Hand-over after the visit to the hydrogen plant builder

They need an alkaline electrolyser cell stack for a small on-site hydrogen unit. Pump, gas separators, cooler, rectifier and controls already exist. They will take 20 stacks a year.

**Output and supply**
- At least 1.8 Nm³/h of hydrogen.
- The rectifier gives 100 A DC at up to 125 V.
- Two cables of 35 mm² end in M10 lugs. Each may pull 190 N on its terminal.

**Lye**
- 25 to 30% potassium hydroxide at 60 °C, 8 l/min, filtered to 0.1 mm.
- Warming through the stack: 10 K at most.
- Working pressure 0.5 bar, proof test 0.75 bar.
- Four plastic tubes, 15 mm outside: two feeds in front, one outlet for each gas at the rear.

**Room and mass**
- The bay takes 300 mm wide, 650 mm long and 550 mm high, without cables and tubes.
- Dry mass up to 100 kg, the limit of their hoist.

**Duty and safety**
- It starts cold and warms up every day, and must stay tight without daily attention.
- It runs in a ventilated, interlocked enclosure, so bare live metal is allowed. Live parts must stay 2.5 mm from earthed metal.
- No single failed seal may let one gas into the other.
- The controller must be able to read the voltage of every cell.
- A worn separator must be replaceable on site with hand tools, without scrapping its neighbours.

**Cost and making**
- Works cost: 9,000 euros a stack.
- The maker is a small engineering job shop. It can pay for five dedicated forming tools at most. Two fitters do the assembly with spanners and a lift table; there is no press long enough for a stack.

The designer's answer:

**How many cells, and how they are joined**

One cell at 100 A makes 100 × 0.418 = 41.8 normal litres of hydrogen an hour. If 3% of the current is lost, 1.8 Nm³/h needs 45 cells. With plain mesh electrodes I expect 2.2 V a cell: 1.2 V to split water, 0.43 and 0.37 V at the electrodes, 0.2 V in separator, bubbles and contacts. The rectifier's 125 V then allows 56. I take 50 cells: 110 V and 2.03 Nm³/h.

Fifty cells in parallel would need 5,000 A at 2.2 V, which this rectifier can't give. So they stand in series, with one metal plate parting each two cells: anode on one face, cathode on the other. Only the two terminal plates need power cables.

The window of each cell is 156 × 186 mm, or 290 cm², which gives 0.34 A/cm². Two frames of 2.5 mm and a plate of 0.6 mm make a pitch of 5.6 mm. Frames of 4 mm would be easier to groove, but they add 50 × 3 = 150 mm to a stack 557 mm long and break the 650 mm limit.

**A clamp that follows the heat**

The pack grows by up to 1 mm as it warms, and plastic frames creep. A plain M10 rod at 2.1 kN stretches only about 0.06 mm, so its load would follow every tenth of a millimetre. I put a die spring on each rod, 424 N/mm, pressed in 5 mm: 2.12 kN. A tenth of creep then costs 2%, and 1 mm of growth adds 20%. There are 9.5 mm left before the spring is solid.

Twenty-eight rods give 59 kN. Proof pressure over the whole 200 × 360 mm outline pushes back with only 5.4 kN; most of the rest holds the frames hard on each other. Eight rods would need 7.4 kN each, and this spring is solid at 6.1 kN. Many small rods also keep each nut to about 4 N m, easy with a spanner.

The rods stand outside the pack, eleven a side and three at each end, so none needs sealing. The end plates are 304 stainless, 260 × 450 × 10 mm. With the pack warm and a nut 1 mm too far, a rod pulls 2.97 kN, or 51 MPa in the thread, where A2-70 yields at 450. Beside the window, the lever from rod to window edge is at most 31 mm: 2,970 × 31 / (37.5 × 10² / 6) = 147 MPa, and 304 yields at about 210. The port holes weaken the plates where the load path is less clear; the stress there must be worked out before release, and I want the bow measured there on the first stack.

**Hard frames, soft seals**

Frames cut from rubber sheet need no tool, but then nothing fixes the cell's depth, and more torque means more squeeze. I choose rigid polysulfone frames that bear on the plates and on each other, with EPDM beads in grooves. A bead 2 mm high in a groove 1.5 mm deep is squeezed 25% whatever the nuts do.

A stack takes 100 frames, so 2,000 a year, each with channels on both faces. That is too much milling and enough for an injection mould. One mould costs less than two, so the frame is shaped to serve the other half cell when turned about its upright axis. A key tab on top shows which way each one lies. One of the four alignment bars stands at x = 82 mm instead of 65, so no frame goes on upside down.

The seals need four more moulds: a gasket from frame to plate, a channel seal from frame to frame, a rim seal round the separator, and a separator seal inside that. Bought O-rings, 28 × 2, carry the manifolds through the plates.

**Long way for the current, safe way for a leak**

All cells share the manifolds, and lye conducts. A straight passage from manifold to window would be 48 mm long. I fold it into five rows instead: 194 mm of channel, 4 × 1.5 mm. At about 100 S/m that is 0.194 / (100 × 6 × 10⁻⁶) = 323 ohms, four times the straight one. I estimate that 3% of the current still goes astray.

The channel ends at a riser through the facing frame, then a gallery and ten slots spread the lye over the window. The slots are 0.5 mm deep, five times the filter's mesh.

The hydrogen passages lie left and the oxygen passages right, each with its own seal. A shallow vent runs between them to the pack's edge, so a failed channel seal leaks outside.

At the separator's rim, the rim seal's bead alone would leave one seal to stop gas from creeping round the edge. So a second, separate seal presses on the separator 3.5 mm further in. Two beads need 8 mm of separator on the frame, where one needs 6. A pack wider by that much would stand only 2 mm from the rods, so the window gives up 2 mm all round: 5% of its area, and about 0.01 V a cell.

**The cell's inside**

The separator is a bought porous sheet, 0.5 mm thick, lying in a rebate. A stiff corrugated spacer, 1.1 mm high, holds the anode level with the rebate's floor. A springy knitted one, 3.2 mm free and 2.6 mm fitted, presses cathode and separator onto it. The cathode makes twice the gas and gets twice the depth, 3 mm against 1.5.

The cost aim settles the plates. The 49 between the cells weigh about 16 kg together, and nickel costs several times as much as 316L. I use laser-cut 316L and keep nickel for the anodes and the spacers. On the oxygen side hot lye can slowly eat 316L: how long the plates last isn't shown, and they may need nickel plating.

**Terminals, ports and insulation**

The terminal plates are 316L, 10 mm thick, each with a tab of 20 × 10 mm: 100 A over 200 mm² is 0.5 A/mm². A cable pull of 190 N, 64 mm above the pack, bends it to 190 × 64 / 333 = 37 MPa, against a yield of about 200.

Rubber liners of 3 mm part them from the end plates, and turned acetal bushes keep the rods insulated. Polypropylene stubs lead the lye through, with G1/2 threads for bought push-fit adaptors. Stubs, bushes, spring seats and alignment bars are turned from rod, which needs no mould.

**Building it without a press**

Slack, each cell stands 1.6 mm taller: 0.5 mm at each gasket and 0.6 mm at the rim seal. That makes 80 mm over the stack, or about 405 mm over the end plates. Rods of 510 mm leave 426 mm between their fittings with the springs free, so the nuts themselves draw the pack shut.

1. Weld spacers to the plates, tack on the electrodes, and press the gaskets and channel seals into the frames.
2. Lay the rear end plate on blocks on the lift table, with room below for stubs, rods and nuts, screw in the four alignment bars and lengthen them with guide pins.
3. Add liner, rear terminal plate with its stubs, caps and two O-rings, and then frame, separator, rim seal, separator seal and frame, fifty times over, with a plate and its four O-rings between each two cells.
4. Close with two O-rings, the front terminal plate with its stubs and caps, liner and end plate.
5. Let the sprung rods down, run on the rear nuts and tighten crosswise until the springs are 39 mm long.
6. Take out the guide pins, fit the adaptors and stand the stack up.

**Check against the brief**

- Hydrogen, 1.8 Nm³/h: 2.03 by the sum; to be tested.
- Supply, 125 V at 100 A: 110 V expected at 60 °C; to be tested. Cold cells take more, and above 2.5 V each the rectifier can't hold 100 A; the buyer must say whether the stack may start on less.
- Room, 300 × 650 × 550 mm: met, 260 × 557 × 479 mm.
- Mass, 100 kg: estimated at 86 kg; to be weighed.
- Warming, 10 K: (2.2 − 1.48) × 50 × 100 = 3.6 kW, about 7 K in 8 l/min; to be tested.
- 0.5 and 0.75 bar: the clamp has ample force; tightness to be tested.
- Lugs, cable pull and tubes: met.
- Daily warming: the springs have the travel; how far the seals set in hot lye is to be tested.
- Live parts, 2.5 mm: 3 mm across the liner's flush edge before clamping; to be measured clamped. If it falls short, the liners must be thicker.
- No single seal between the gases: met. The passages have a seal each with a vent between, and at the separator's rim two separate seals press on it side by side.
- Every cell's voltage: met, by 49 small tabs and the two terminals.
- Separator replaced by hand: met, since frames and seals are stacked dry. The stack must be opened down to that cell, and whether its used seals close again is to be tested; any that don't must be replaced too.
- Five forming tools: one for the frame and four for the seals use them all up. Whether the bought spacers need rolls of their own must be asked of their supplier.
- 9,000 euros: not costed, which must be done before the moulds are ordered. Stainless plates, one frame mould and plain meshes serve it.

Plain meshes cost voltage, and therefore power. The knitted spacer's force and the gas held up in the cells are also unproven until the first build.

design.py (build123d, millimetres) builds the pieces and their assembly, and ends with product, the parts list, where each made piece names the folder of its shop programs. Its other words: bodies: what moves as one, the first standing still; joins: how the copies of a body hold; joints: a tree, each at 0 in the pose drawn; after: joints that move first; holds_by: the pair that keeps a setting, or hand, or load; stops: copies that meet at the end of a range; springs: their two ends; order: each copy with the way it comes from, and how far; show: about six seconds of the product at work; comes_out: pulls right out; yearly: how many are made in a year; spec: the ratings, loads, sizes and flows of such a product; tools: tool points with their payload. Part 1 of 2:

FILE: design.py
"""Bipolar alkaline electrolyser stack: 50 zero-gap cells between spring-loaded end plates.

x runs across the plates, y along the tie rods from the front plate's inner face, z up.
Flat pieces are drawn lying down, about the middle of the pack; round ones stand on z.
"""

from build123d import *


LEAD_IN = 0.5  # on ends that enter a hole
CUT_HOLE_PLAY = 0.5  # of a turned piece in a laser-cut hole, which strays and tapers

# End plates
PLATE_W, PLATE_H, PLATE_T, PLATE_R = 260, 450, 10, 5
MID_Z = PLATE_H / 2
ROD_HOLE = 14
PORT_CLEARANCE = 38
SIDE_RODS, SIDE_ROD_X, SIDE_ROD_PITCH = 11, 109, 37.5
END_RODS, END_ROD_Z, END_ROD_PITCH = 3, 204, 50

# Holes that run through the whole pack, from its middle
PORT_X, PORT_Z = 65, 153
MANIFOLD_D = 24
ALIGN_X, ALIGN_Z, ALIGN_D = 65, 125, 8.5
KEY_BAR_X = 82  # the upper right bar stands off the pattern: no frame goes on upside down, and a plate only one way
BAR_D = 8
BAR_SEAT = 5  # its depth in the front plate, where it is free to grow
BAR_PITCH, BAR_THREAD_L, BAR_RELIEF_D, BAR_RELIEF_L, BAR_CHAMFER = 1.25, 7, 6.2, 2.5, 0.9  # M8, sunk in the rear plate
# A guide pin of the shop lengthens a bar while the slack pack is stacked, and is unscrewed after tightening: M4
GUIDE_D, GUIDE_PITCH, GUIDE_THREAD_L, GUIDE_DRILL_L = 4, 0.7, 9, 12

# Cells, at 2.2 V and 0.34 A/cm2 each: together 2.0 Nm3 of hydrogen an hour, with 3% of the current lost through the manifolds
CELLS = 50
PACK_W, PACK_H, PACK_R = 200, 360, 4
WINDOW_W, WINDOW_H, WINDOW_R = 156, 186, 3
# The rigid frames bear on the plates with 3 MPa, 7.5 at their rims when warm, and alone set the pitch and the squeeze of each seal
BIPOLAR_T, FRAME_T = 0.6, 2.5
FRAME_DRAFT = 1  # degrees
SEAM_W, SEAM_DEPTH = 1.5, 1  # the groove round a cell, where its two frames meet
DIAPHRAGM_T, DIAPHRAGM_LAP, DIAPHRAGM_PLAY = 0.5, 8, 0.5  # on the floor of the anode frame's rebate
TERMINAL_T, LINER_T = 10, 3
LINER_GRIP = 0.6  # how tight its holes are on the bars and stubs
CELL_PITCH = 2 * FRAME_T + BIPOLAR_T
PACK_FRONT = LINER_T + TERMINAL_T
PACK_REAR = PACK_FRONT + CELLS * CELL_PITCH - BIPOLAR_T
PLATE_GAP = PACK_REAR + TERMINAL_T + LINER_T

# Seals of the cells, of EPDM 60 Shore A: beads of six sides, moulded within 0.1 (ISO 3302-1 class M1)
# Rubber is drawn unsqueezed, sunk into what it presses on, and grooves without the R0.2 of their roots
BEAD_W, BEAD_H, BEAD_FLANK = 2.2, 2, 30  # squeezed 25%, 18 to 31% with a groove 0.05 off; it fills the groove to 73%
GROOVE_W, GROOVE_DEPTH, GROOVE_WALL, GROOVE_R = 3, 1.5, 1.5, 5
GROOVE_MARGIN = GROOVE_WALL + GROOVE_W / 2  # from a groove's middle to the next hollow
PIP_GRIP, PIP_H, PIP_PITCH, PIPS_A_SIDE = 0.3, 0.8, 48, 4  # pips on a bead are wider than its groove, and hold it there face down
RING_BORE, RING_CORD, RING_FIT, RING_GROOVE_W = 28, 2, 1.5, 3  # O-rings from frame to frame, inside the holes of a bipolar plate
RING_D = RING_BORE + RING_CORD
RING_SEAT_D = RING_D + RING_GROOVE_W
RING_GROOVE_DEPTH = (RING_FIT - BIPOLAR_T) / 2

# The rim seal lies in the rebates of both frames. Its inner bead presses on the diaphragm; its outer one, beyond a kerb that
#   centres the diaphragm, seals frame to frame and is squeezed 23%. Places count from the window's edge
OUTER_BEAD_W, OUTER_BEAD_H, OUTER_GROOVE_W, RIM_WEB_T = 2.8, 2.6, 4, 0.8
KERB_W, KERB_H = 1, 0.5
KERB_AT = DIAPHRAGM_LAP + DIAPHRAGM_PLAY
REBATE_W, REBATE_DEPTH = KERB_AT + KERB_W + OUTER_GROOVE_W, (GROOVE_DEPTH + DIAPHRAGM_T) / 2
INNER_BEAD_AT, OUTER_BEAD_AT = 5.5, REBATE_W - OUTER_GROOVE_W / 2
RIM_PIP_W, RIM_PIP_H = 2.4, 1.6  # its pips centre it on the rebate's wall, and their bevels lead the second frame on
RIM_PIP_AT = REBATE_W - RIM_PIP_W / 2
# The diaphragm seal, a piece of its own, presses on the diaphragm inside the rim seal. Its pips centre it on the inner bead
SECOND_BEAD_AT, SECOND_PIP_PLAY = 2, 0.1
SECOND_PIP_AT = INNER_BEAD_AT - (BEAD_W + RIM_PIP_W) / 2 - SECOND_PIP_PLAY

# Serpentine channels. Each is sunk in one frame of a cell with a seal of its own, and covered by the other frame. Between
#   the hydrogen's seal and the oxygen's a vent leads out into the seam, where a leak shows
CHANNEL_W, CHANNEL_H, CHANNEL_R, CHANNEL_RUNS = 4, 1.5, 3, 5
CHANNEL_MARGIN = CHANNEL_W / 2 + GROOVE_MARGIN  # from a channel's middle to its seal's
CHANNEL_PITCH = 2 * CHANNEL_MARGIN
COLLAR_R = 20  # the seal's way round the manifold, clear of the O-ring on the other face
CHANNEL_INNER_X, CHANNEL_OUTER_X = 11, PORT_X - COLLAR_R - CHANNEL_MARGIN
THROAT_RISE = COLLAR_R - CHANNEL_MARGIN  # a throat leaves the manifold at 45 degrees, half of its height in each frame
THROAT_END = (PORT_X - THROAT_RISE, PORT_Z + THROAT_RISE)
CHANNEL_ROWS = [PORT_Z + THROAT_RISE - i * CHANNEL_PITCH for i in range(CHANNEL_RUNS)]
RISER_Z, RISER_D = CHANNEL_ROWS[-1], 3.5
VENT_W, VENT_DEPTH = 2, 0.3

# A channel ends at a riser through its cover. On the plate's side a neck leads on to a gallery across the whole window, and
#   ten slots pass behind the rebate. The far slots are wider, so that all carry alike
GALLERY_W, NECK_LOOP = 6, 6
GALLERY_Z = WINDOW_H / 2 + REBATE_W + GROOVE_WALL + GALLERY_W / 2
SLOT_PITCH, SLOT_DEPTH = 16, 0.5
SLOT_WIDTHS = [3.4, 3.4, 3.2, 3, 2.8, 3.2, 3.5, 3.8, 4, 4]
# The gasket runs outside rebate and galleries, where the two frames bear on each other
GASKET_X, GASKET_Z = WINDOW_W / 2 + REBATE_W + GROOVE_MARGIN, GALLERY_Z + GALLERY_W / 2 + GROOVE_MARGIN

# Mesh electrodes. A stiff spacer holds the anode level with the rebate's floor, and a springy one presses cathode and
#   diaphragm on it. The cathode, with twice the gas, has twice the room
MESH_WIRE, MESH_OPENING = 0.2, 0.3
ELECTRODE_T = 2 * MESH_WIRE
ELECTRODE_PLAY = 1.5  # in the window: room for the layers' play on the bars
ELECTRODE_W, ELECTRODE_H = WINDOW_W - 2 * ELECTRODE_PLAY, WINDOW_H - 2 * ELECTRODE_PLAY
SPACER_T, SPACER_PITCH, SPACER_CREST, SPACER_WAVES, SPACER_L = 0.3, 7.8, 1, 19, 176
SPACER_H = FRAME_T + REBATE_DEPTH - DIAPHRAGM_T - ELECTRODE_T
SPACER_FREE = 3.2  # within 0.2; fitted, it presses with about 1 kN
ANODE_SPACER_H = FRAME_T - REBATE_DEPTH - ELECTRODE_T

# Tabs on top of the pack
TAB_X, TAB_W, TAB_ROOT_R, TAB_HOLE_Z, TAB_HOLE = 25, 20, 3, 244, 10.5  # takes a cable lug M10
SENSE_X, SENSE_W, SENSE_H, SENSE_R = -72, 10, 13, 2
KEY_X, KEY_W, KEY_H, KEY_R = -15, 6, 10, 1
SLEEVE_Z, SLEEVE_L, SLEEVE_T, SLEEVE_GRIP = 209, 20, 0.3, 0.08

# Tie rods, of A2-70 studding, and what sits on them
ROD_D, ROD_L, ROD_PITCH, ROD_CHAMFER = 10, 510, 1.5, 1
ROD_PROUD = 6  # all rods end this far past their rear nuts
NUT_AF, NUT_H, NUT_CHAMFER = 16, 8.4, 1.4
HEX_BLANK = 1.16  # the round that just holds a hexagon, in widths across its flats
WASHER_BORE, WASHER_D, WASHER_T = 10.5, 20, 2
WIDE_WASHER_D, WIDE_WASHER_T = 30, 1.5
BUSH_BORE, BUSH_D, BUSH_L, BUSH_FLANGE_D, BUSH_FLANGE_T = 10.2, ROD_HOLE - CUT_HOLE_PLAY, 12, 30, 3.5
PILOT_D, PILOT_L = 16, 12  # the guide of an ISO 10243 spring 32

# Die springs, ISO 10243 extra heavy 32 x 44: each presses with 2.1 kN, 8 bar over the pack's outline
SPRING_D, SPRING_WIRE_W, SPRING_WIRE_T, SPRING_WIRE_R = 31, 7.3, 5.8, 2
SPRING_ACTIVE_COILS, SPRING_END_PITCH, SPRING_TIP_T = 3.5, 6, 1.5
SPRING_L = 39
SPRING_FREE, SPRING_SOLID, SPRING_RATE = 44, 29.5, 424

# Port stubs, with a G1/2 thread to ISO 228
PIPE_D, PIPE_PITCH, PIPE_THREAD_L = 20.955, 1.814, 11
STUB_D, STUB_L = 24, 35
STUB_BORE, STUB_RELIEF_D, STUB_RELIEF_L, STUB_CHAMFER = 12, 18, 4, 1.3
STUB_BODY_L = STUB_L - PIPE_THREAD_L - STUB_RELIEF_L
STUB_FLANGE_D, STUB_FLANGE_AF, STUB_FLANGE_T, STUB_HOLE = 42, 37, 4, 25
STUB_RECESS = RING_FIT - RING_GROOVE_DEPTH
# A terminal plate has a pocket at the end of each manifold, for a stub's flange or a rubber cap
POCKET_W, POCKET_H, POCKET_R = STUB_FLANGE_D + 1, STUB_FLANGE_AF + 0.2, 10
CAP_T, CAP_GRIP, CAP_EAR_W = 5, 0.6, 6  # squeezed 20%, it bulges into the pocket's corners
SEAL_D, SEAL_T, SEAL_FIT = 18.5, 2, 1.6  # passes the crests of a female G1/2 thread

# Push-fit adaptors, G1/2 female to 15 mm tube
TUBE_D = 15
TUBE_DEPTH, FITTING_BORE, FITTING_SOCKET_L = 28, 12, 12
FITTING_AF, FITTING_HEX_L, FITTING_BOSS_D, FITTING_BOSS_L = 30, 12, 29, 17
FITTING_NECK_D, FITTING_NECK_L, FITTING_TAPER, FITTING_EDGE = 20, 10, 3, 1
FITTING_GLAND_D, FITTING_GLAND_L = 26, 10
FITTING_D, FITTING_BODY_L, FITTING_CAP_D, FITTING_CAP_L = 28, 11, 26, 3
FITTING_L = FITTING_BOSS_L + FITTING_NECK_L + FITTING_GLAND_L + FITTING_BODY_L + FITTING_CAP_L
COLLET_D, COLLET_RIM_D, COLLET_RIM_T, COLLET_TRAVEL, COLLET_SLIT_W = 18, 21, 3, 2.5, 1.5
COLLET_L, COLLET_FINGERS, COLLET_PLAY, COLLET_END_ROOM = 12, 4, 0.2, 1

# Places along the stack
REAR_FACE = PLATE_GAP + PLATE_T
BAR_L, BAR_TAIL = round(PLATE_GAP + BAR_SEAT), BAR_RELIEF_L + BAR_THREAD_L  # before and behind its shoulder
FRONT_WASHER = -PLATE_T - BUSH_FLANGE_T
SPRING_SEAT = FRONT_WASHER - WIDE_WASHER_T - BUSH_FLANGE_T
SPRING_TOP = SPRING_SEAT - SPRING_L
FRONT_NUT = SPRING_TOP - WIDE_WASHER_T
REAR_NUT = REAR_FACE + BUSH_FLANGE_T + WIDE_WASHER_T + WASHER_T
ROD_END = REAR_NUT + NUT_H + ROD_PROUD
FITTING_START = STUB_L + SEAL_FIT - FITTING_SOCKET_L  # from the terminal plate's outer face
FITTING_END = FITTING_START + FITTING_L
CELL_FRONTS = [PACK_FRONT + i * CELL_PITCH for i in range(CELLS)]


def row(count, pitch):
    return [(i - (count - 1) / 2) * pitch for i in range(count)]


# Tie rods, clockwise from the upper left as seen from the front
RODS = [
    *[(x, END_ROD_Z) for x in row(END_RODS, END_ROD_PITCH)],
    *[(SIDE_ROD_X, -z) for z in row(SIDE_RODS, SIDE_ROD_PITCH)],
    *[(-x, -END_ROD_Z) for x in row(END_RODS, END_ROD_PITCH)],
    *[(-SIDE_ROD_X, z) for z in row(SIDE_RODS, SIDE_ROD_PITCH)],
]
INLETS = [(-PORT_X, -PORT_Z), (PORT_X, -PORT_Z)]  # catholyte, anolyte
OUTLETS = [(-PORT_X, PORT_Z), (PORT_X, PORT_Z)]  # hydrogen, oxygen
MANIFOLDS = INLETS + OUTLETS
RISERS = [(-CHANNEL_INNER_X, z) for z in (-RISER_Z, RISER_Z)]
ALIGNERS = [(-ALIGN_X, -ALIGN_Z), (-ALIGN_X, ALIGN_Z), (ALIGN_X, -ALIGN_Z), (KEY_BAR_X, ALIGN_Z)]
FRAME_ALIGNERS = sorted({(side * x, z) for x, z in ALIGNERS for side in (-1, 1)})  # a frame also fits turned about the upright
UPWARD = (Align.CENTER, Align.MIN)
STANDING = (Align.CENTER, Align.CENTER, Align.MIN)


def layer_outline(hole_d, holes=MANIFOLDS, bar_hole=ALIGN_D, bars=ALIGNERS):
    """What all layers of the pack share: outline, manifold holes and holes for the alignment bars."""
    with BuildSketch() as outline:
        RectangleRounded(PACK_W, PACK_H, PACK_R)
        with Locations(*holes):
            Circle(hole_d / 2, mode=Mode.SUBTRACT)
        with Locations(*bars):
            Circle(bar_hole / 2, mode=Mode.SUBTRACT)
    return outline.sketch


def top_tab(x, width, height, radius):
    """A small tab on the upper edge of a layer."""
    with BuildSketch() as tab:
        with Locations((x, PACK_H / 2)):
            Rectangle(width, height, align=UPWARD)
        fillet(tab.vertices().group_by(Axis.Y)[-1], radius)
    return tab.sketch


def round_window(margin):
    """The window's outline, this much larger all round."""
    with BuildSketch() as outline:
        RectangleRounded(WINDOW_W + 2 * margin, WINDOW_H + 2 * margin, WINDOW_R + margin)
    return outline.sketch


def band(outline, width):
    """A closed band along the edge of an outline."""
    with BuildSketch() as loop:
        offset(outline, width / 2, mode=Mode.ADD)
        offset(outline, -width / 2, mode=Mode.SUBTRACT)
    return loop.sketch


def track(points, width, radius):
    """An open band through the points, with round bends and ends."""
    with BuildSketch() as strip:
        with BuildLine():
            FilletPolyline(*points, radius=radius)
            offset(amount=width / 2)
        make_face()
    return strip.sketch


def straight(start, end, width):
    """A straight band with round ends."""
    with BuildSketch() as strip:
        SlotCenterPoint((Vector(start) + Vector(end)) / 2, end, width)
    return strip.sketch


def both_ends(*plans):
    """What lies above the window, and its mirror image below."""
    with BuildSketch() as pair:
        add(plans)
        mirror(about=Plane.XZ)
    return pair.sketch


def serpentine():
    """From the upper right throat down to the other frame's riser. Long, narrow and all in plastic, it keeps shunt currents small."""
    points = [THROAT_END]
    for i, (upper, lower) in enumerate(zip(CHANNEL_ROWS, CHANNEL_ROWS[1:])):
        turn = CHANNEL_OUTER_X if i % 2 else CHANNEL_INNER_X
        points += [(turn, upper), (turn, lower)]
    return track([*points, (CHANNEL_INNER_X, RISER_Z)], CHANNEL_W, CHANNEL_R)


def channel_band(width):
    """Runs round that manifold and its serpentine, with a finger between each two rows."""
    inner, outer, bottom = CHANNEL_INNER_X - CHANNEL_MARGIN, CHANNEL_OUTER_X + CHANNEL_MARGIN, RISER_Z - CHANNEL_MARGIN
    top, shelf = PORT_Z + COLLAR_R, PORT_Z - COLLAR_R
    first, second, third, fourth = (z - CHANNEL_MARGIN for z in CHANNEL_ROWS[:-1])
    with BuildSketch() as middle:
        Polygon((inner, bottom), (outer, bottom), (outer, shelf), (PORT_X, shelf), (PORT_X, top), (inner, top), align=None)
        for corner in ((inner, top), (inner, bottom), (outer, bottom)):
            fillet(middle.vertices().sort_by_distance(corner)[0], GROOVE_R)
        with Locations((PORT_X, PORT_Z)):
            Circle(COLLAR_R)
    runs = [
        band(middle.sketch, width),
        track([(inner + CHANNEL_PITCH, first), (outer, first), (outer, shelf)], width, GROOVE_R),
        straight((inner + CHANNEL_PITCH, third), (outer, third), width),
        *[straight((inner, z), (outer - CHANNEL_PITCH, z), width) for z in (second, fourth)],
    ]
    with BuildSketch() as net:
        add(runs)
    return net.sketch


def gasket_band(width):
    """Runs round the window and its galleries, and loops out round both risers."""
    left, right, top = -CHANNEL_INNER_X - NECK_LOOP, -CHANNEL_INNER_X + NECK_LOOP, RISER_Z + NECK_LOOP
    upper = [(GASKET_X, GASKET_Z), (right, GASKET_Z), (right, top), (left, top), (left, GASKET_Z), (-GASKET_X, GASKET_Z)]
    with BuildSketch() as middle:
        Polygon(*upper, *[(x, -z) for x, z in reversed(upper)], align=None)
        fillet(middle.vertices(), GROOVE_R)
    return band(middle.sketch, width)


def tapered(plan, height, angle=FRAME_DRAFT):
    """A plan raised from z = 0, or sunk by a negative height, with walls that lean in."""
    bodies = []
    for face in plan.faces():
        with BuildPart() as body:
            extrude(face, amount=height, dir=(0, 0, 1))
            draft(body.faces().filter_by(Plane.XY, reverse=True), Plane.XY, angle if height > 0 else -angle)
        bodies.append(body.solid())
    return Part(bodies)


def bead(plan, height=BEAD_H):
    """A moulded bead of that plan, alike on both sides of z = 0."""
    halves = [tapered(plan, side * height / 2, BEAD_FLANK) for side in (-1, 1)]
    with BuildPart() as rubber:
        add(halves)
    return rubber.part


def pips_round(side, top):
    """Places along the sides and ends of a loop round the window."""
    return [
        *[(x, z) for x in (-side, side) for z in row(PIPS_A_SIDE, PIP_PITCH)],
        *[(x, z) for x in row(PIPS_A_SIDE, PIP_PITCH) for z in (-top, top)],
    ]


def groove_seal(plan, pips):
    """A bead with the pips that hold it in its groove."""
    cord = bead(plan)
    with BuildPart() as seal:
        add(cord)
        with BuildSketch(Plane.XY.offset(-PIP_H / 2)):
            with Locations(*pips):
                RegularPolygon((GROOVE_W + PIP_GRIP) / 2, 8, major_radius=False, rotation=22.5)
        extrude(amount=PIP_H)
    return seal.part


def end_plate(ports, bar_hole):
    with BuildPart() as plate:
        with BuildSketch():
            RectangleRounded(PLATE_W, PLATE_H, PLATE_R)
            with Locations(*RODS):
                Circle(ROD_HOLE / 2, mode=Mode.SUBTRACT)
            with Locations(*ports):
                Circle(PORT_CLEARANCE / 2, mode=Mode.SUBTRACT)
            with Locations(*ALIGNERS):
                Circle(bar_hole / 2, mode=Mode.SUBTRACT)
        extrude(amount=PLATE_T)
    return plate.part


def make_end_plate():
    """The front one, which floats on the tie rods and the alignment bars."""
    return end_plate(INLETS, ALIGN_D)


def make_rear_end_plate():
    """The stack is built on it."""
    return end_plate(OUTLETS, BAR_D)  # tapped M8 for the alignment bars


def make_liner():
    """Insulates a terminal plate from its end plate. It closes round the stubs, so that a port hole shows no live metal."""
    outline = layer_outline(STUB_D - LINER_GRIP, bar_hole=BAR_D - LINER_GRIP)
    key = top_tab(KEY_X, KEY_W, KEY_H, KEY_R)
    with BuildPart() as liner:
        with BuildSketch():
            add([outline, key])
        extrude(amount=LINER_T)
    return liner.part


def terminal_plate(ports, cell_face):
    """Its pockets are in the face toward the cells, at z = cell_face."""
    outline = layer_outline(STUB_HOLE, ports)
    with BuildPart() as plate:
        with BuildSketch() as blank:
            add(outline)
            with Locations((TAB_X, PACK_H / 2)):
                Rectangle(TAB_W, TAB_HOLE_Z - PACK_H / 2, align=UPWARD)
            fillet(blank.vertices().sort_by_distance((TAB_X, PACK_H / 2))[:2], TAB_ROOT_R)
            with Locations((TAB_X, TAB_HOLE_Z)):
                Circle(TAB_W / 2)
                Circle(TAB_HOLE / 2, mode=Mode.SUBTRACT)  # lug M10
        extrude(amount=TERMINAL_T)
        with BuildSketch(Plane.XY.offset(cell_face)):
            with Locations(*MANIFOLDS):
                RectangleRounded(POCKET_W, POCKET_H, POCKET_R)
        extrude(amount=STUB_FLANGE_T, both=True, mode=Mode.SUBTRACT)
    return plate.part


def make_front_terminal_plate():
    """The negative pole, with both lye inlets."""
    return terminal_plate(INLETS, 0)


def make_rear_terminal_plate():
    """The positive pole, with the hydrogen and oxygen outlets."""
    return terminal_plate(OUTLETS, TERMINAL_T)


def make_bipolar_plate():
    """Parts two cells and carries the current between them. Cell voltages are measured on its tab."""
    outline = layer_outline(RING_SEAT_D)
    tab = top_tab(SENSE_X, SENSE_W, SENSE_H, SENSE_R)
    with BuildPart() as plate:
        with BuildSketch():
            add([outline, tab])
        extrude(amount=BIPOLAR_T)
    return plate.part


def make_flow_frame():
    """Walls a half cell and joins it to the two manifolds on the side of its key tab. Turned about the upright, it serves an anode.

    z = 0 is the face toward the other frame of the cell, whose channels it carries on its right side.
    """
    outline, key = layer_outline(MANIFOLD_D, bars=FRAME_ALIGNERS), top_tab(KEY_X, KEY_W, KEY_H, KEY_R)
    window, rebate, kerb = round_window(0), round_window(REBATE_W), band(round_window(KERB_AT + KERB_W / 2), KERB_W)
    throats = [straight((side * PORT_X, PORT_Z), (side * THROAT_END[0], THROAT_END[1]), CHANNEL_W) for side in (-1, 1)]
    vent = straight((0, RISER_Z - CHANNEL_MARGIN), (0, PACK_H / 2), VENT_W)
    slots = row(len(SLOT_WIDTHS), SLOT_PITCH)
    neck = straight((-CHANNEL_INNER_X, RISER_Z), (-CHANNEL_INNER_X, GALLERY_Z), CHANNEL_W)
    gallery = straight((slots[0] - GALLERY_W / 2, GALLERY_Z), (slots[-1] + GALLERY_W / 2, GALLERY_Z), GALLERY_W)
    with BuildSketch() as plan:
        add([outline, key])
        add(window, mode=Mode.SUBTRACT)
        with Locations(*RISERS):
            Circle(RISER_D / 2, mode=Mode.SUBTRACT)
    with BuildSketch() as inside_seam:
        add(plan.sketch)
        RectangleRounded(PACK_W - 2 * SEAM_DEPTH, PACK_H - 2 * SEAM_DEPTH, PACK_R - SEAM_DEPTH, mode=Mode.INTERSECT)
    with BuildSketch() as ring_grooves:
        with Locations(*MANIFOLDS):
            Circle(RING_SEAT_D / 2)
            Circle(RING_SEAT_D / 2 - RING_GROOVE_W, mode=Mode.SUBTRACT)
    toward_frame = [
        tapered(rebate, REBATE_DEPTH), tapered(both_ends(*throats), CHANNEL_H / 2), tapered(both_ends(serpentine()), CHANNEL_H),
        tapered(both_ends(channel_band(GROOVE_W)), GROOVE_DEPTH), tapered(both_ends(vent), VENT_DEPTH),
    ]
    toward_plate = [
        tapered(both_ends(neck, gallery), -CHANNEL_H), tapered(gasket_band(GROOVE_W), -GROOVE_DEPTH),
        tapered(ring_grooves.sketch, -RING_GROOVE_DEPTH),
    ]
    with BuildPart() as frame:
        with Locations((0, 0, SEAM_W / 2)):
            add([tapered(plan.sketch, FRAME_T - SEAM_W / 2), tapered(inside_seam.sketch, -SEAM_W / 2)])
        for hollow in toward_frame:
            add(hollow, mode=Mode.SUBTRACT)
        with Locations((0, 0, REBATE_DEPTH)):
            add(tapered(kerb, -KERB_H))
        with Locations((0, 0, FRAME_T)):
            add(toward_plate, mode=Mode.SUBTRACT)
        with BuildSketch(Plane.XY.offset(FRAME_T)):
            for x, width in zip(slots, SLOT_WIDTHS):
                with Locations((x, 0)):
                    Rectangle(width, 2 * GALLERY_Z)
        extrude(amount=-SLOT_DEPTH, mode=Mode.SUBTRACT)
    return frame.part


def make_gasket():
    """Seals a half cell on its plate."""
    return groove_seal(gasket_band(BEAD_W), pips_round(GASKET_X, GASKET_Z))


def make_channel_seal():
    """Seals a manifold and its serpentine from frame to frame. Its fingers keep lye and current from cutting across the rows."""
    middle = (CHANNEL_INNER_X + CHANNEL_OUTER_X) / 2
    pips = [
        *[(middle, PORT_Z + COLLAR_R - i * CHANNEL_PITCH) for i in range(CHANNEL_RUNS + 1)],
        *[(PORT_X - CHANNEL_MARGIN, PORT_Z + z) for z in (-COLLAR_R, COLLAR_R)],
        (CHANNEL_INNER_X - CHANNEL_MARGIN, PORT_Z - CHANNEL_PITCH), (PORT_X - COLLAR_R, PORT_Z),
    ]
    return groove_seal(channel_band(BEAD_W), pips)


def make_rim_seal():
    """Seals the diaphragm's face, and shuts in its porous edge. It fits either way up."""
    inner = bead(band(round_window(INNER_BEAD_AT), BEAD_W))
    outer = bead(band(round_window(OUTER_BEAD_AT), OUTER_BEAD_W), OUTER_BEAD_H)
    web = band(round_window((INNER_BEAD_AT + OUTER_BEAD_AT) / 2), OUTER_BEAD_AT - INNER_BEAD_AT)
    with BuildSketch() as spots:
        with Locations(*pips_round(WINDOW_W / 2 + RIM_PIP_AT, WINDOW_H / 2 + RIM_PIP_AT)):
            Rectangle(RIM_PIP_W, RIM_PIP_W)
    pips = bead(spots.sketch, RIM_PIP_H)
    with BuildPart() as seal:
        extrude(web, amount=RIM_WEB_T / 2, both=True)
        add([inner, outer, pips])
    return seal.part


def make_diaphragm_seal():
    """Keeps the gases apart at the diaphragm's rim if the rim seal fails, as that does if this one fails."""
    cord = bead(band(round_window(SECOND_BEAD_AT), BEAD_W))
    with BuildSketch() as spots:
        with Locations(*pips_round(WINDOW_W / 2 + SECOND_PIP_AT, WINDOW_H / 2 + SECOND_PIP_AT)):
            Rectangle(RIM_PIP_W, RIM_PIP_W)
    pips = bead(spots.sketch, PIP_H)
    with BuildPart() as seal:
        add([cord, pips])
    return seal.part


def make_manifold_ring():
    """Carries a manifold through a bipolar plate, and keeps the lye off the edge of its hole."""
    with BuildPart() as o_ring:
        Torus(RING_D / 2, RING_CORD / 2)
    return o_ring.part


def make_manifold_cap():
    """Shuts the blind end of a manifold, and keeps the lye off the terminal plate. Two ears centre it in its pocket."""
    with BuildPart() as cap:
        with BuildSketch():
            Circle((POCKET_H + CAP_GRIP) / 2)
            SlotOverall(POCKET_W + CAP_GRIP, CAP_EAR_W)
        extrude(amount=CAP_T)
    return cap.part


def make_diaphragm():
    """Passes the current and keeps the gases apart."""
    # Drawn without its pores
    outline = round_window(DIAPHRAGM_LAP)
    with BuildPart() as diaphragm:
        extrude(outline, amount=DIAPHRAGM_T)
    return diaphragm.part


def electrode():
    # Woven wire mesh, 36% open, with a surface of 2.5 times its outline; drawn without its wires
    with BuildPart() as mesh:
        with BuildSketch():
            RectangleRounded(ELECTRODE_W, ELECTRODE_H, WINDOW_R)
        extrude(amount=ELECTRODE_T)
    return mesh.part


def make_cathode():
    return electrode()


def make_anode():
    return electrode()


def corrugated(height):
    """From the electrode at z = 0 to the plate: it carries the current, and the gas rises through it."""
    # Open all ways; drawn without its wires and openings
    folds = row(2 * SPACER_WAVES + 1, SPACER_PITCH / 2)
    wave = [(x + end, i % 2 * (height - SPACER_T)) for i, x in enumerate(folds) for end in row(2, SPACER_CREST)]
    with BuildPart() as spacer:
        with BuildSketch(Plane.XZ):
            Polygon(*wave, *[(x, z + SPACER_T) for x, z in reversed(wave)], align=None)
        extrude(amount=SPACER_L / 2, both=True)
    return spacer.part


def make_spacer():
    """Crimped knitted mesh behind a cathode, at its fitted height."""
    return corrugated(SPACER_H)


def make_anode_spacer():
    """Corrugated expanded metal behind an anode."""
    return corrugated(ANODE_SPACER_H)


def make_alignment_bar():
    """Lines up the layers and their manifolds. It is screwed into the rear plate up to its shoulder at z = 0."""
    with BuildPart() as bar:
        with Locations((0, 0, -BAR_TAIL)):
            Cylinder(BAR_D / 2, BAR_THREAD_L, align=STANDING)  # M8
        chamfer(bar.edges().sort_by(Axis.Z)[0], BAR_CHAMFER)
        with Locations((0, 0, -BAR_RELIEF_L)):
            Cylinder(BAR_RELIEF_D / 2, BAR_RELIEF_L, align=STANDING)
        Cylinder(BAR_D / 2, BAR_L, align=STANDING)
        chamfer(bar.edges().sort_by(Axis.Z)[-1], LEAD_IN)
        with Locations((0, 0, BAR_L)):
            CounterBoreHole((GUIDE_D - GUIDE_PITCH) / 2, GUIDE_D / 2, GUIDE_THREAD_L, GUIDE_DRILL_L)  # M4
    return bar.part


def make_port_stub():
    """Leads a manifold through a terminal plate, whose outer face is z = 0. The flats of its flange keep it from turning."""
    with BuildPart() as stub:
        with Locations((0, 0, STUB_L - PIPE_THREAD_L)):
            Cylinder(PIPE_D / 2, PIPE_THREAD_L, align=STANDING)  # G1/2
        chamfer(stub.edges().sort_by(Axis.Z)[-1], STUB_CHAMFER)
        Cylinder(STUB_RELIEF_D / 2, STUB_L, align=STANDING)
        Cylinder(STUB_D / 2, STUB_BODY_L, align=STANDING)
        chamfer(stub.edges().filter_by(GeomType.CIRCLE).group_by(SortBy.RADIUS)[-1].sort_by(Axis.Z)[-1], LEAD_IN)
        with BuildSketch():
            Circle(STUB_D / 2)
        extrude(amount=-TERMINAL_T)
        with BuildSketch(Plane.XY.offset(-TERMINAL_T)):
            Circle(STUB_FLANGE_D / 2)
            Rectangle(2 * STUB_FLANGE_D, STUB_FLANGE_AF, mode=Mode.INTERSECT)
        extrude(amount=STUB_FLANGE_T)
        with Locations((0, 0, -TERMINAL_T)):
            Cylinder(RING_SEAT_D / 2, STUB_RECESS, align=STANDING, mode=Mode.SUBTRACT)  # O-ring 28 x 2
        Hole(STUB_BORE / 2)
    return stub.part


def ring(outside, bore, height):
    with BuildPart() as part:
        with BuildSketch():
            Circle(outside / 2)
            Circle(bore / 2, mode=Mode.SUBTRACT)
        extrude(amount=height)
    return part.part


def make_port_seal():
    return ring(SEAL_D, STUB_BORE, SEAL_T)


def top_hat(barrel_d, barrel_l):
    """A flanged sleeve on a tie rod; z = 0 is the flange's face on the barrel's side."""
    with BuildPart() as hat:
        Cylinder(BUSH_FLANGE_D / 2, BUSH_FLANGE_T, align=STANDING)
        with BuildSketch():
            Circle(barrel_d / 2)
        extrude(amount=-barrel_l)
        chamfer(hat.edges().sort_by(Axis.Z)[0], LEAD_IN)
        Hole(BUSH_BORE / 2)
    return hat.part


def make_bush():
    """Insulates a tie rod from an end plate."""
    return top_hat(BUSH_D, BUSH_L)


def make_spring_seat():
    """Carries a die spring and centres it on the tie rod."""
    return top_hat(PILOT_D, PILOT_L)


def make_tie_rod():
    with BuildPart() as rod:
        with BuildSketch():
            Circle(ROD_D / 2)
        extrude(amount=-ROD_L)
        chamfer(rod.edges().filter_by(GeomType.CIRCLE), ROD_CHAMFER)
    return rod.part


def hexagon(across_flats, height, edge):
    """A hexagon with its corners chamfered at both ends."""
    with BuildPart() as part:
        Cylinder(HEX_BLANK * across_flats / 2, height, align=STANDING)
        chamfer(part.edges().filter_by(GeomType.CIRCLE), edge)
        with BuildSketch():
            RegularPolygon(across_flats / 2, 6, major_radius=False)
        extrude(amount=height, mode=Mode.INTERSECT)
    return part.part


def make_nut():
    blank = hexagon(NUT_AF, NUT_H, NUT_CHAMFER)
    with BuildPart() as nut:
        add(blank)
        Hole(ROD_D / 2)
    return nut.part


def make_washer():
    return ring(WASHER_D, WASHER_BORE, WASHER_T)


def make_wide_washer():
    return ring(WIDE_WASHER_D, WASHER_BORE, WIDE_WASHER_T)


def coils(radius, turns, height):
    with BuildPart() as wire:
        with BuildLine():
            Helix(height / turns, height, radius)
        with BuildSketch(Plane.XZ):
            with Locations((radius, 0)):
                RectangleRounded(SPRING_WIRE_W, SPRING_WIRE_T, SPRING_WIRE_R)
        sweep(is_frenet=True)
    return wire.part


def make_die_spring():
    """At its fitted length, both ends closed and ground flat."""
    radius, tip = (SPRING_D - SPRING_WIRE_W) / 2, SPRING_TIP_T - SPRING_WIRE_T / 2
    open_l = SPRING_L - 2 * (tip + SPRING_END_PITCH)
    end_coil, open_coils = coils(radius, 1, SPRING_END_PITCH), coils(radius, SPRING_ACTIVE_COILS, open_l)
    with BuildPart() as spring:
        with Locations((0, 0, tip + SPRING_END_PITCH)):
            add(open_coils)
        with Locations(Pos(Z=tip), Pos(Z=tip + SPRING_END_PITCH + open_l) * Rot(Z=360 * SPRING_ACTIVE_COILS)):
            add(end_coil)
        Box(2 * SPRING_D, 2 * SPRING_D, SPRING_L, align=STANDING, mode=Mode.INTERSECT)
    return spring.part


def make_fitting():
    """The body of a push-fit adaptor, from its threaded mouth at z = 0."""
    gland_start = FITTING_BOSS_L + FITTING_NECK_L
    body_start = gland_start + FITTING_GLAND_L
    cap_start = body_start + FITTING_BODY_L
    boss, neck, gland, body, cap = (d / 2 for d in (FITTING_BOSS_D, FITTING_NECK_D, FITTING_GLAND_D, FITTING_D, FITTING_CAP_D))
    nut = hexagon(FITTING_AF, FITTING_HEX_L, FITTING_EDGE)
    with BuildPart() as fitting:
        with BuildSketch(Plane.XZ) as profile:
            Polygon(
                (0, 0), (boss, 0), (boss, FITTING_BOSS_L), (neck + FITTING_TAPER, FITTING_BOSS_L),
                (neck, FITTING_BOSS_L + FITTING_TAPER), (neck, gland_start), (gland, gland_start + FITTING_TAPER),
                (gland, body_start), (body, body_start), (body, cap_start), (cap, cap_start), (cap, FITTING_L), (0, FITTING_L),
                align=None,
            )
            for corner in ((boss, FITTING_BOSS_L), (cap, FITTING_L)):
                fillet(profile.vertices().sort_by_distance(corner)[0], FITTING_EDGE)
        revolve()
        add(nut)
        Hole(FITTING_BORE / 2)
        Cylinder(PIPE_D / 2, FITTING_SOCKET_L, align=STANDING, mode=Mode.SUBTRACT)  # G1/2
        with Locations((0, 0, FITTING_L)):
            CounterBoreHole(TUBE_D / 2, (COLLET_D + COLLET_PLAY) / 2, COLLET_L + COLLET_END_ROOM, TUBE_DEPTH)  # 15 mm tube
    return fitting.part


def make_collet():
    """Its fingers grip the tube; pressed in, it lets the tube go. z = 0 is the underside of its rim."""
    with BuildPart() as collet:
        Cylinder(COLLET_RIM_D / 2, COLLET_RIM_T, align=STANDING)
        fillet(collet.edges().sort_by(Axis.Z)[-1], FITTING_EDGE)
        with BuildSketch():
            Circle(COLLET_D / 2)
            with PolarLocations(COLLET_D / 2, COLLET_FINGERS):
                Rectangle(COLLET_D / 2, COLLET_SLIT_W, mode=Mode.SUBTRACT)
        extrude(amount=-COLLET_L)
        with Locations((0, 0, COLLET_RIM_T)):
            CounterSinkHole(TUBE_D / 2, TUBE_D / 2 + LEAD_IN, counter_sink_angle=90)  # 15 mm tube
    return collet.part


def make_sleeve():
    """Heat-shrink on a terminal tab, where it passes the end plate's edge."""
    with BuildPart() as sleeve:
        with BuildSketch():
            RectangleRounded(TAB_W + 2 * SLEEVE_T, TERMINAL_T + 2 * SLEEVE_T, SLEEVE_T)
            Rectangle(TAB_W - SLEEVE_GRIP, TERMINAL_T - SLEEVE_GRIP, mode=Mode.SUBTRACT)
        extrude(amount=SLEEVE_L)
    return sleeve.part


def forward(y, at=(0, 0)):
    """Stands a piece up at y, its own z toward the front."""
    return Pos(at[0], y, MID_Z + at[1]) * Rot(X=90)


def rearward(y, at=(0, 0)):
    """The same, turned about the upright: its own z toward the rear."""
    return forward(y, at) * Rot(Y=180)

# Each half cell, from the face between the two frames outward: the cathode's to the front, the anode's to the rear
CATHODE_SIDES = [forward(y + FRAME_T) for y in CELL_FRONTS]
ANODE_SIDES = [rearward(y + FRAME_T) for y in CELL_FRONTS]
SIDES = [side for pair in zip(CATHODE_SIDES, ANODE_SIDES) for side in pair]
# Each port, from its terminal plate outward
PORTS = [*[forward(LINER_T, at) for at in INLETS], *[rearward(PLATE_GAP - LINER_T, at) for at in OUTLETS]]
# The other end of each manifold, from the cells outward
BLIND_ENDS = [*[forward(PACK_FRONT, at) for at in OUTLETS], *[rearward(PACK_REAR, at) for at in INLETS]]

if __name__ == "__main__":
    liner, bipolar_plate = make_liner(), make_bipolar_plate()
    flow_frame, gasket, diaphragm = make_flow_frame(), make_gasket(), make_diaphragm()
    channel_seal, rim_seal, anode_spacer = make_channel_seal(), make_rim_seal(), make_anode_spacer()
    diaphragm_seal = make_diaphragm_seal()
    manifold_ring, manifold_cap = make_manifold_ring(), make_manifold_cap()
    cathode, anode, spacer, alignment_bar = make_cathode(), make_anode(), make_spacer(), make_alignment_bar()
    port_stub, port_seal, fitting, collet = make_port_stub(), make_port_seal(), make_fitting(), make_collet()
    tie_rod, bush, die_spring, sleeve = make_tie_rod(), make_bush(), make_die_spring(), make_sleeve()
    spring_seat, nut, washer, wide_washer = make_spring_seat(), make_nut(), make_washer(), make_wide_washer()
    assembly = Compound(children=[
        forward(0) * make_end_plate(),  # End plate-1
        forward(REAR_FACE) * make_rear_end_plate(),  # Rear end plate-1
        *[forward(y) * liner for y in (LINER_T, PLATE_GAP)],  # Liner
        forward(PACK_FRONT) * make_front_terminal_plate(),  # Front terminal plate-1
        forward(PACK_REAR + TERMINAL_T) * make_rear_terminal_plate(),  # Rear terminal plate-1
        Pos(TAB_X, PACK_FRONT - TERMINAL_T / 2, MID_Z + SLEEVE_Z) * sleeve,  # Negative sleeve-1
        Pos(TAB_X, PACK_REAR + TERMINAL_T / 2, MID_Z + SLEEVE_Z) * sleeve,  # Positive sleeve-1
        *[forward(y) * bipolar_plate for y in CELL_FRONTS[1:]],  # Bipolar plate
        *[side * Pos(Z=-REBATE_DEPTH) * diaphragm for side in CATHODE_SIDES],  # Diaphragm
        *[side * Pos(Z=REBATE_DEPTH - KERB_H - RIM_WEB_T / 2) * rim_seal for side in CATHODE_SIDES],  # Rim seal
        *[side * Pos(Z=REBATE_DEPTH - KERB_H - RIM_WEB_T / 2) * diaphragm_seal for side in CATHODE_SIDES],  # Diaphragm seal
        *[side * flow_frame for side in SIDES],  # Flow frame
        *[side * Pos(Z=FRAME_T - BEAD_H / 2) * gasket for side in SIDES],  # Gasket
        *[side * Pos(Z=BEAD_H / 2) * Rot(X=turn) * channel_seal for side in SIDES for turn in (0, 180)],  # Channel seal
        *[side * Pos(Z=DIAPHRAGM_T - REBATE_DEPTH) * cathode for side in CATHODE_SIDES],  # Cathode
        *[side * Pos(Z=REBATE_DEPTH) * anode for side in ANODE_SIDES],  # Anode
        *[side * Pos(Z=FRAME_T - SPACER_H) * spacer for side in CATHODE_SIDES],  # Spacer
        *[side * Pos(Z=FRAME_T - ANODE_SPACER_H) * anode_spacer for side in ANODE_SIDES],  # Anode spacer
        *[port * Pos(Z=STUB_RECESS - RING_FIT / 2 - TERMINAL_T) * manifold_ring for port in PORTS],  # Manifold ring
        *[forward(y - BIPOLAR_T / 2, at) * manifold_ring for y in CELL_FRONTS[1:] for at in MANIFOLDS],  # Manifold ring
        *[end * Pos(Z=STUB_FLANGE_T - CAP_T) * manifold_cap for end in BLIND_ENDS],  # Manifold cap
        *[forward(PLATE_GAP, at) * alignment_bar for at in ALIGNERS],  # Alignment bar
        *[port * port_stub for port in PORTS],  # Port stub
        *[port * Pos(Z=STUB_L) * port_seal for port in PORTS],  # Port seal
        *[port * Pos(Z=FITTING_START) * fitting for port in PORTS],  # Fitting
        *[port * Pos(Z=FITTING_END + COLLET_TRAVEL) * collet for port in PORTS],  # Collet
        *[rearward(ROD_END, at) * tie_rod for at in RODS],  # Tie rod
        *[forward(-PLATE_T, at) * bush for at in RODS],  # Bush
        *[rearward(REAR_FACE, at) * bush for at in RODS],  # Bush
        *[forward(FRONT_WASHER, at) * wide_washer for at in RODS],  # Wide washer
        *[rearward(REAR_FACE + BUSH_FLANGE_T, at) * wide_washer for at in RODS],  # Wide washer
        *[forward(SPRING_TOP, at) * wide_washer for at in RODS],  # Wide washer
        *[rearward(SPRING_SEAT, at) * spring_seat for at in RODS],  # Spring seat
        *[forward(SPRING_SEAT, at) * die_spring for at in RODS],  # Die spring
        *[rearward(REAR_NUT - WASHER_T, at) * washer for at in RODS],  # Washer
        *[forward(FRONT_NUT, at) * nut for at in RODS],  # Nut
        *[rearward(REAR_NUT, at) * nut for at in RODS],  # Nut
    ])


FRONT, REAR, ABOVE = [0, -1, 0], [0, 1, 0], [0, 0, 1]
ROD_COUNT = len(RODS)
ROD_NUMBERS, PORT_NUMBERS, SIDE_NUMBERS = (range(1, len(places) + 1) for places in (RODS, PORTS, SIDES))
SPRING_PRELOAD, SPRING_SPARE = SPRING_FREE - SPRING_L, SPRING_L - SPRING_SOLID
ROD_OVERHANG = ROD_L - ROD_END  # from the front plate's inner face to the rods' tips
REAR_REACH = PLATE_GAP - LINER_T + FITTING_END + COLLET_TRAVEL + COLLET_RIM_T  # from the same face to the rear collets' rims
NUT_RUN = ROD_OVERHANG + FRONT_NUT + ROD_PITCH  # until a nut is off its rod
PLATE_RUN = ROD_OVERHANG + BUSH_L  # until the front plate is off the rods
WARM_GROWTH = 1  # of the pack at 60 C, at most
OVERTIGHT, SHOW_OPENING = 1, 95


def point(y, at=(0, 0)):
    return [at[0], y, MID_Z + at[1]]


def in_port(number, depth):
    """A point on a port's axis, this far out from its terminal plate."""
    return list((PORTS[number - 1] * Pos(Z=depth)).position)


def nut_angle(advance):
    return 360 * advance / ROD_PITCH


def all_nuts(advance):
    return {f"tighten {n}": nut_angle(advance) for n in ROD_NUMBERS}


def one_a_rod(piece):
    """The copies on the front plate. Where a rod has more, those at the rear follow, and then those on top of the springs."""
    return [f"{piece}-{n}" for n in ROD_NUMBERS]


def put(copies, way=FRONT, travel=20):
    return {"put": copies, "from": way, "travel": travel}


def stack(layer):
    """A layer comes down over the alignment bars."""
    return put([layer], FRONT, REAR_FACE + STUB_L)


def electrode_of(side):
    """Half cells count from the front: odd ones hold a cathode."""
    return f"Cathode-{(side + 1) // 2}" if side % 2 else f"Anode-{side // 2}"


def spacer_of(side):
    return f"Spacer-{(side + 1) // 2}" if side % 2 else f"Anode spacer-{side // 2}"


def channel_seals_of(side):
    return [f"Channel seal-{2 * side - 1}", f"Channel seal-{2 * side}"]


def rings_of(number):
    """The O-rings in a bipolar plate; the first four of all lie in the stubs."""
    return [f"Manifold ring-{number * len(MANIFOLDS) + n}" for n in PORT_NUMBERS]


def electrode_steps(side):
    """The spacer is welded to its plate while its troughs are open, then the electrode to its two outer crests."""
    return [put([copy], REAR if side % 2 else FRONT) for copy in (spacer_of(side), electrode_of(side))]


def bipolar_steps(number):
    """A plate with an anode on its front face and the next cell's cathode on its rear face; its O-rings follow it."""
    spacers, electrodes = zip(electrode_steps(2 * number), electrode_steps(2 * number + 1))
    steps = [{"put": [PLATES[number]]}, *spacers, *electrodes]
    return [{"group": f"plate {number}", "steps": steps}, stack(f"@plate {number}"), put(rings_of(number))]


def frame_steps(side):
    """Its gasket and its two channel seals are pressed into a frame on the bench."""
    plate_way, cell_way = (FRONT, REAR) if side % 2 else (REAR, FRONT)
    steps = [{"put": [f"Flow frame-{side}"]}, put([f"Gasket-{side}"], plate_way), put(channel_seals_of(side), cell_way)]
    return [{"group": f"frame {side}", "steps": steps}, stack(f"@frame {side}")]


def cell_steps(cell):
    """The anode's frame, the diaphragm in its rebate, both its seals on that, the cathode's frame; the next plate closes the cell."""
    return [
        *frame_steps(2 * cell), put([f"Diaphragm-{cell}"]), put([f"Rim seal-{cell}"]), put([f"Diaphragm seal-{cell}"]),
        *frame_steps(2 * cell - 1),
        *(bipolar_steps(cell - 1) if cell > 1 else []),
    ]


def terminal_steps(end, ports, cell_way, side, sleeve_name, *more):
    """Stubs and caps go into the plate from the cells' side."""
    steps = [
        {"put": [f"{end} terminal plate-1"]}, *electrode_steps(side), put([sleeve_name], ABOVE, 60),
        put([f"{piece}-{n}" for piece in ("Port stub", "Manifold cap") for n in ports], cell_way, 60), *more,
    ]
    return [{"group": f"{end} terminal", "steps": steps}, stack(f"@{end} terminal")]


def rod_steps(n):
    """A rod is let down through the plates, and hangs on its spring. Its rear bush and washers ride up on the rear nut."""
    on_rod = [f"Wide washer-{2 * ROD_COUNT + n}", f"Die spring-{n}", f"Spring seat-{n}", f"Wide washer-{n}"]
    on_nut = [f"Washer-{n}", f"Wide washer-{ROD_COUNT + n}", f"Bush-{ROD_COUNT + n}"]
    front = [{"put": [f"Tie rod-{n}"]}, put([f"Nut-{n}"], FRONT, ROD_OVERHANG), *[put([copy], REAR, ROD_L) for copy in on_rod]]
    rear = [{"put": [f"Nut-{ROD_COUNT + n}"]}, *[put([copy]) for copy in on_nut]]
    return [
        {"group": f"sprung rod {n}", "steps": front}, put([f"@sprung rod {n}"], FRONT, ROD_L),
        {"group": f"rear nut {n}", "steps": rear}, put([f"@rear nut {n}"], REAR, 40),
    ]


PLATES = ["Front terminal plate-1", *[f"Bipolar plate-{n}" for n in range(1, CELLS)], "Rear terminal plate-1"]
BARS = [f"Alignment bar-{n + 1}" for n in range(len(ALIGNERS))]
TERMINALS = [
    ("Front terminal plate-1", point(LINER_T, (TAB_X, TAB_HOLE_Z)), FRONT),
    ("Rear terminal plate-1", point(PLATE_GAP - LINER_T, (TAB_X, TAB_HOLE_Z)), REAR),
]
# A cell at 60 C: 1.2 V to split water, 0.43 at the cathode, 0.37 at the anode, and 0.2 in diaphragm, bubbles and contacts
CELL_VOLTS, HEATLESS_VOLTS = 2.2, 1.48  # what a cell takes beyond its heatless voltage warms the lye
VOLTS, AMPS, WORKING_BAR = CELLS * CELL_VOLTS, 100, 0.5
CABLE_PULL = 190  # N on a tab, from a cable of 35 mm2
ROD_PULL = SPRING_RATE * (SPRING_PRELOAD + WARM_GROWTH + OVERTIGHT)  # N in a rod, with the pack warm and its nut set too far
MESH = f"wire {MESH_WIRE}, opening {MESH_OPENING}, cut to {ELECTRODE_W:g} x {ELECTRODE_H:g}"
ADAPTOR = "push-fit female adaptor G1/2 x 15 mm tube, polypropylene with EPDM O-ring"

# Supply: 100 A direct current at 110 V, from a rectifier that stands apart. The stack has no motor, valve or sensor;
#   its lines end at the two tabs and the four fittings. The plant brings fuse, isolator, a vented and interlocked
#   enclosure, and an earth clamp for each end plate.
# Current: rear tab (plus), terminal plate, then in each cell spacer, anode, wet diaphragm, cathode, spacer and
#   bipolar plate, on to the front terminal plate and its tab (minus). Each spacer is welded to its plate and bears
#   on its electrode. Liners and bushes keep the current out of the clamp.
# Lye: front fittings, lower manifolds, serpentines, risers, galleries and slots, the spacers, then with the gas through the
#   upper slots, galleries, serpentines and manifolds to the rear fittings. From fitting to riser it touches only plastic and rubber.
#   Hydrogen keeps to the left and oxygen to the right, and what passes a gasket, channel seal or O-ring comes out into the open.
#   The plant's pump sends 8 litres a minute through a filter of 0.1 mm, which carry off 3.6 kW with a rise of 7 K.
# Clamp: front nuts, springs, seats, bushes, front plate, pack, rear plate, rear nuts, and back through the rods: 59 kN.
product = {
    "name": "Alkaline electrolyser cell stack",
    "yearly": 20,
    "pieces": {
        "End plate": {"folder": "end_plate", "material": "stainless steel 304", "finish": "brushed stainless steel"},
        "Rear end plate": {
            "folder": "rear_end_plate", "material": "stainless steel 304", "finish": "brushed stainless steel",
            "threads": [{"male": False, "d": BAR_D, "pitch": BAR_PITCH, "from": [*at, PLATE_T], "to": [*at, 0]} for at in ALIGNERS],
        },
        "Liner": {"folder": "liner", "material": "rubber EPDM", "finish": "black rubber"},
        "Front terminal plate": {"folder": "front_terminal_plate", "material": "stainless steel 316L", "finish": "stainless steel"},
        "Rear terminal plate": {"folder": "rear_terminal_plate", "material": "stainless steel 316L", "finish": "stainless steel"},
        "Bipolar plate": {"folder": "bipolar_plate", "material": "stainless steel 316L", "finish": "stainless steel"},
        "Flow frame": {"folder": "flow_frame", "material": "PSU", "finish": "black plastic"},
        "Gasket": {"folder": "gasket", "material": "rubber EPDM", "finish": "black rubber"},
        "Channel seal": {"folder": "channel_seal", "material": "rubber EPDM", "finish": "black rubber"},
        "Rim seal": {"folder": "rim_seal", "material": "rubber EPDM", "finish": "black rubber"},
        "Diaphragm seal": {"folder": "diaphragm_seal", "material": "rubber EPDM", "finish": "black rubber"},
        "Manifold ring": {"bought": f"ORING {RING_BORE}x{RING_CORD}", "material": "rubber EPDM", "finish": "black rubber"},
        "Manifold cap": {"folder": "manifold_cap", "material": "rubber EPDM", "finish": "black rubber"},
        "Diaphragm": {
            "bought": "porous separator for alkaline electrolysis, zirconia in polysulfone, 0.5 thick, 55% pores, cut to size",
            "material": "PSU", "finish": "light grey plastic", "grams": 17.5,
        },
        "Cathode": {"bought": f"woven 316L mesh, {MESH}", "material": "stainless steel 316L", "finish": "stainless steel", "grams": 28},
        "Anode": {"bought": f"woven nickel mesh, {MESH}", "material": "nickel alloy 200", "finish": "nickel", "grams": 31},
        "Spacer": {
            "bought": f"knitted nickel mesh, wire 0.15, crimped to a free height of {SPACER_FREE}, 800 g/m2, cut to size",
            "material": "nickel alloy 200", "finish": "nickel", "grams": 21,
        },
        "Anode spacer": {
            "bought": f"expanded nickel mesh, {SPACER_T} thick, 55% open, corrugated to a height of {ANODE_SPACER_H:g}, cut to size",
            "material": "nickel alloy 200", "finish": "nickel", "grams": 32,
        },
        "Alignment bar": {
            "folder": "alignment_bar", "material": "acetal (POM)", "finish": "black plastic",
            "threads": [{"male": True, "d": BAR_D, "pitch": BAR_PITCH, "from": [0, 0, -BAR_TAIL], "to": [0, 0, -BAR_RELIEF_L]}],
        },
        "Port stub": {
            "folder": "port_stub", "material": "PP", "finish": "dark grey plastic",
            "threads": [{"male": True, "d": PIPE_D, "pitch": PIPE_PITCH, "from": [0, 0, STUB_L], "to": [0, 0, STUB_L - PIPE_THREAD_L]}],
        },
        "Port seal": {"folder": "port_seal", "material": "rubber EPDM", "finish": "black rubber"},
        "Bush": {"folder": "bush", "material": "acetal (POM)", "finish": "black plastic"},
        "Spring seat": {"folder": "spring_seat", "material": "acetal (POM)", "finish": "black plastic"},
        "Tie rod": {"bought": f"ROD M{ROD_D}x{ROD_L}", "material": "stainless steel 304", "finish": "stainless steel"},
        "Nut": {"bought": "ISO4032 M10", "material": "stainless steel 316", "finish": "stainless steel"},
        "Washer": {"bought": "ISO7089 M10", "material": "stainless steel 304", "finish": "stainless steel"},
        "Wide washer": {
            "bought": "penny washer M10 x 30 x 1.5, A2, 200 HV",
            "material": "stainless steel 304", "finish": "stainless steel", "grams": 7.4,
        },
        "Die spring": {
            "bought": f"die spring ISO 10243 extra heavy 32 x 44, free length {SPRING_FREE}, {SPRING_RATE} N/mm",
            "material": "spring steel", "finish": "#e3bd1c paint", "grams": 115,
        },
        "Fitting": {
            "bought": ADAPTOR, "material": "PP", "finish": "white plastic", "grams": 18,
            "threads": [{"male": False, "d": PIPE_D, "pitch": PIPE_PITCH, "from": [0, 0, 0], "to": [0, 0, FITTING_SOCKET_L]}],
        },
        "Collet": {"bought": ADAPTOR, "material": "PP", "finish": "white plastic", "grams": 2},
        "Negative sleeve": {"bought": "heat-shrink sleeve 25/12.5 x 20, black", "material": "LDPE", "finish": "black plastic", "grams": 0.4},
        "Positive sleeve": {"bought": "heat-shrink sleeve 25/12.5 x 20, red", "material": "LDPE", "finish": "#d8284a plastic", "grams": 0.4},
    },
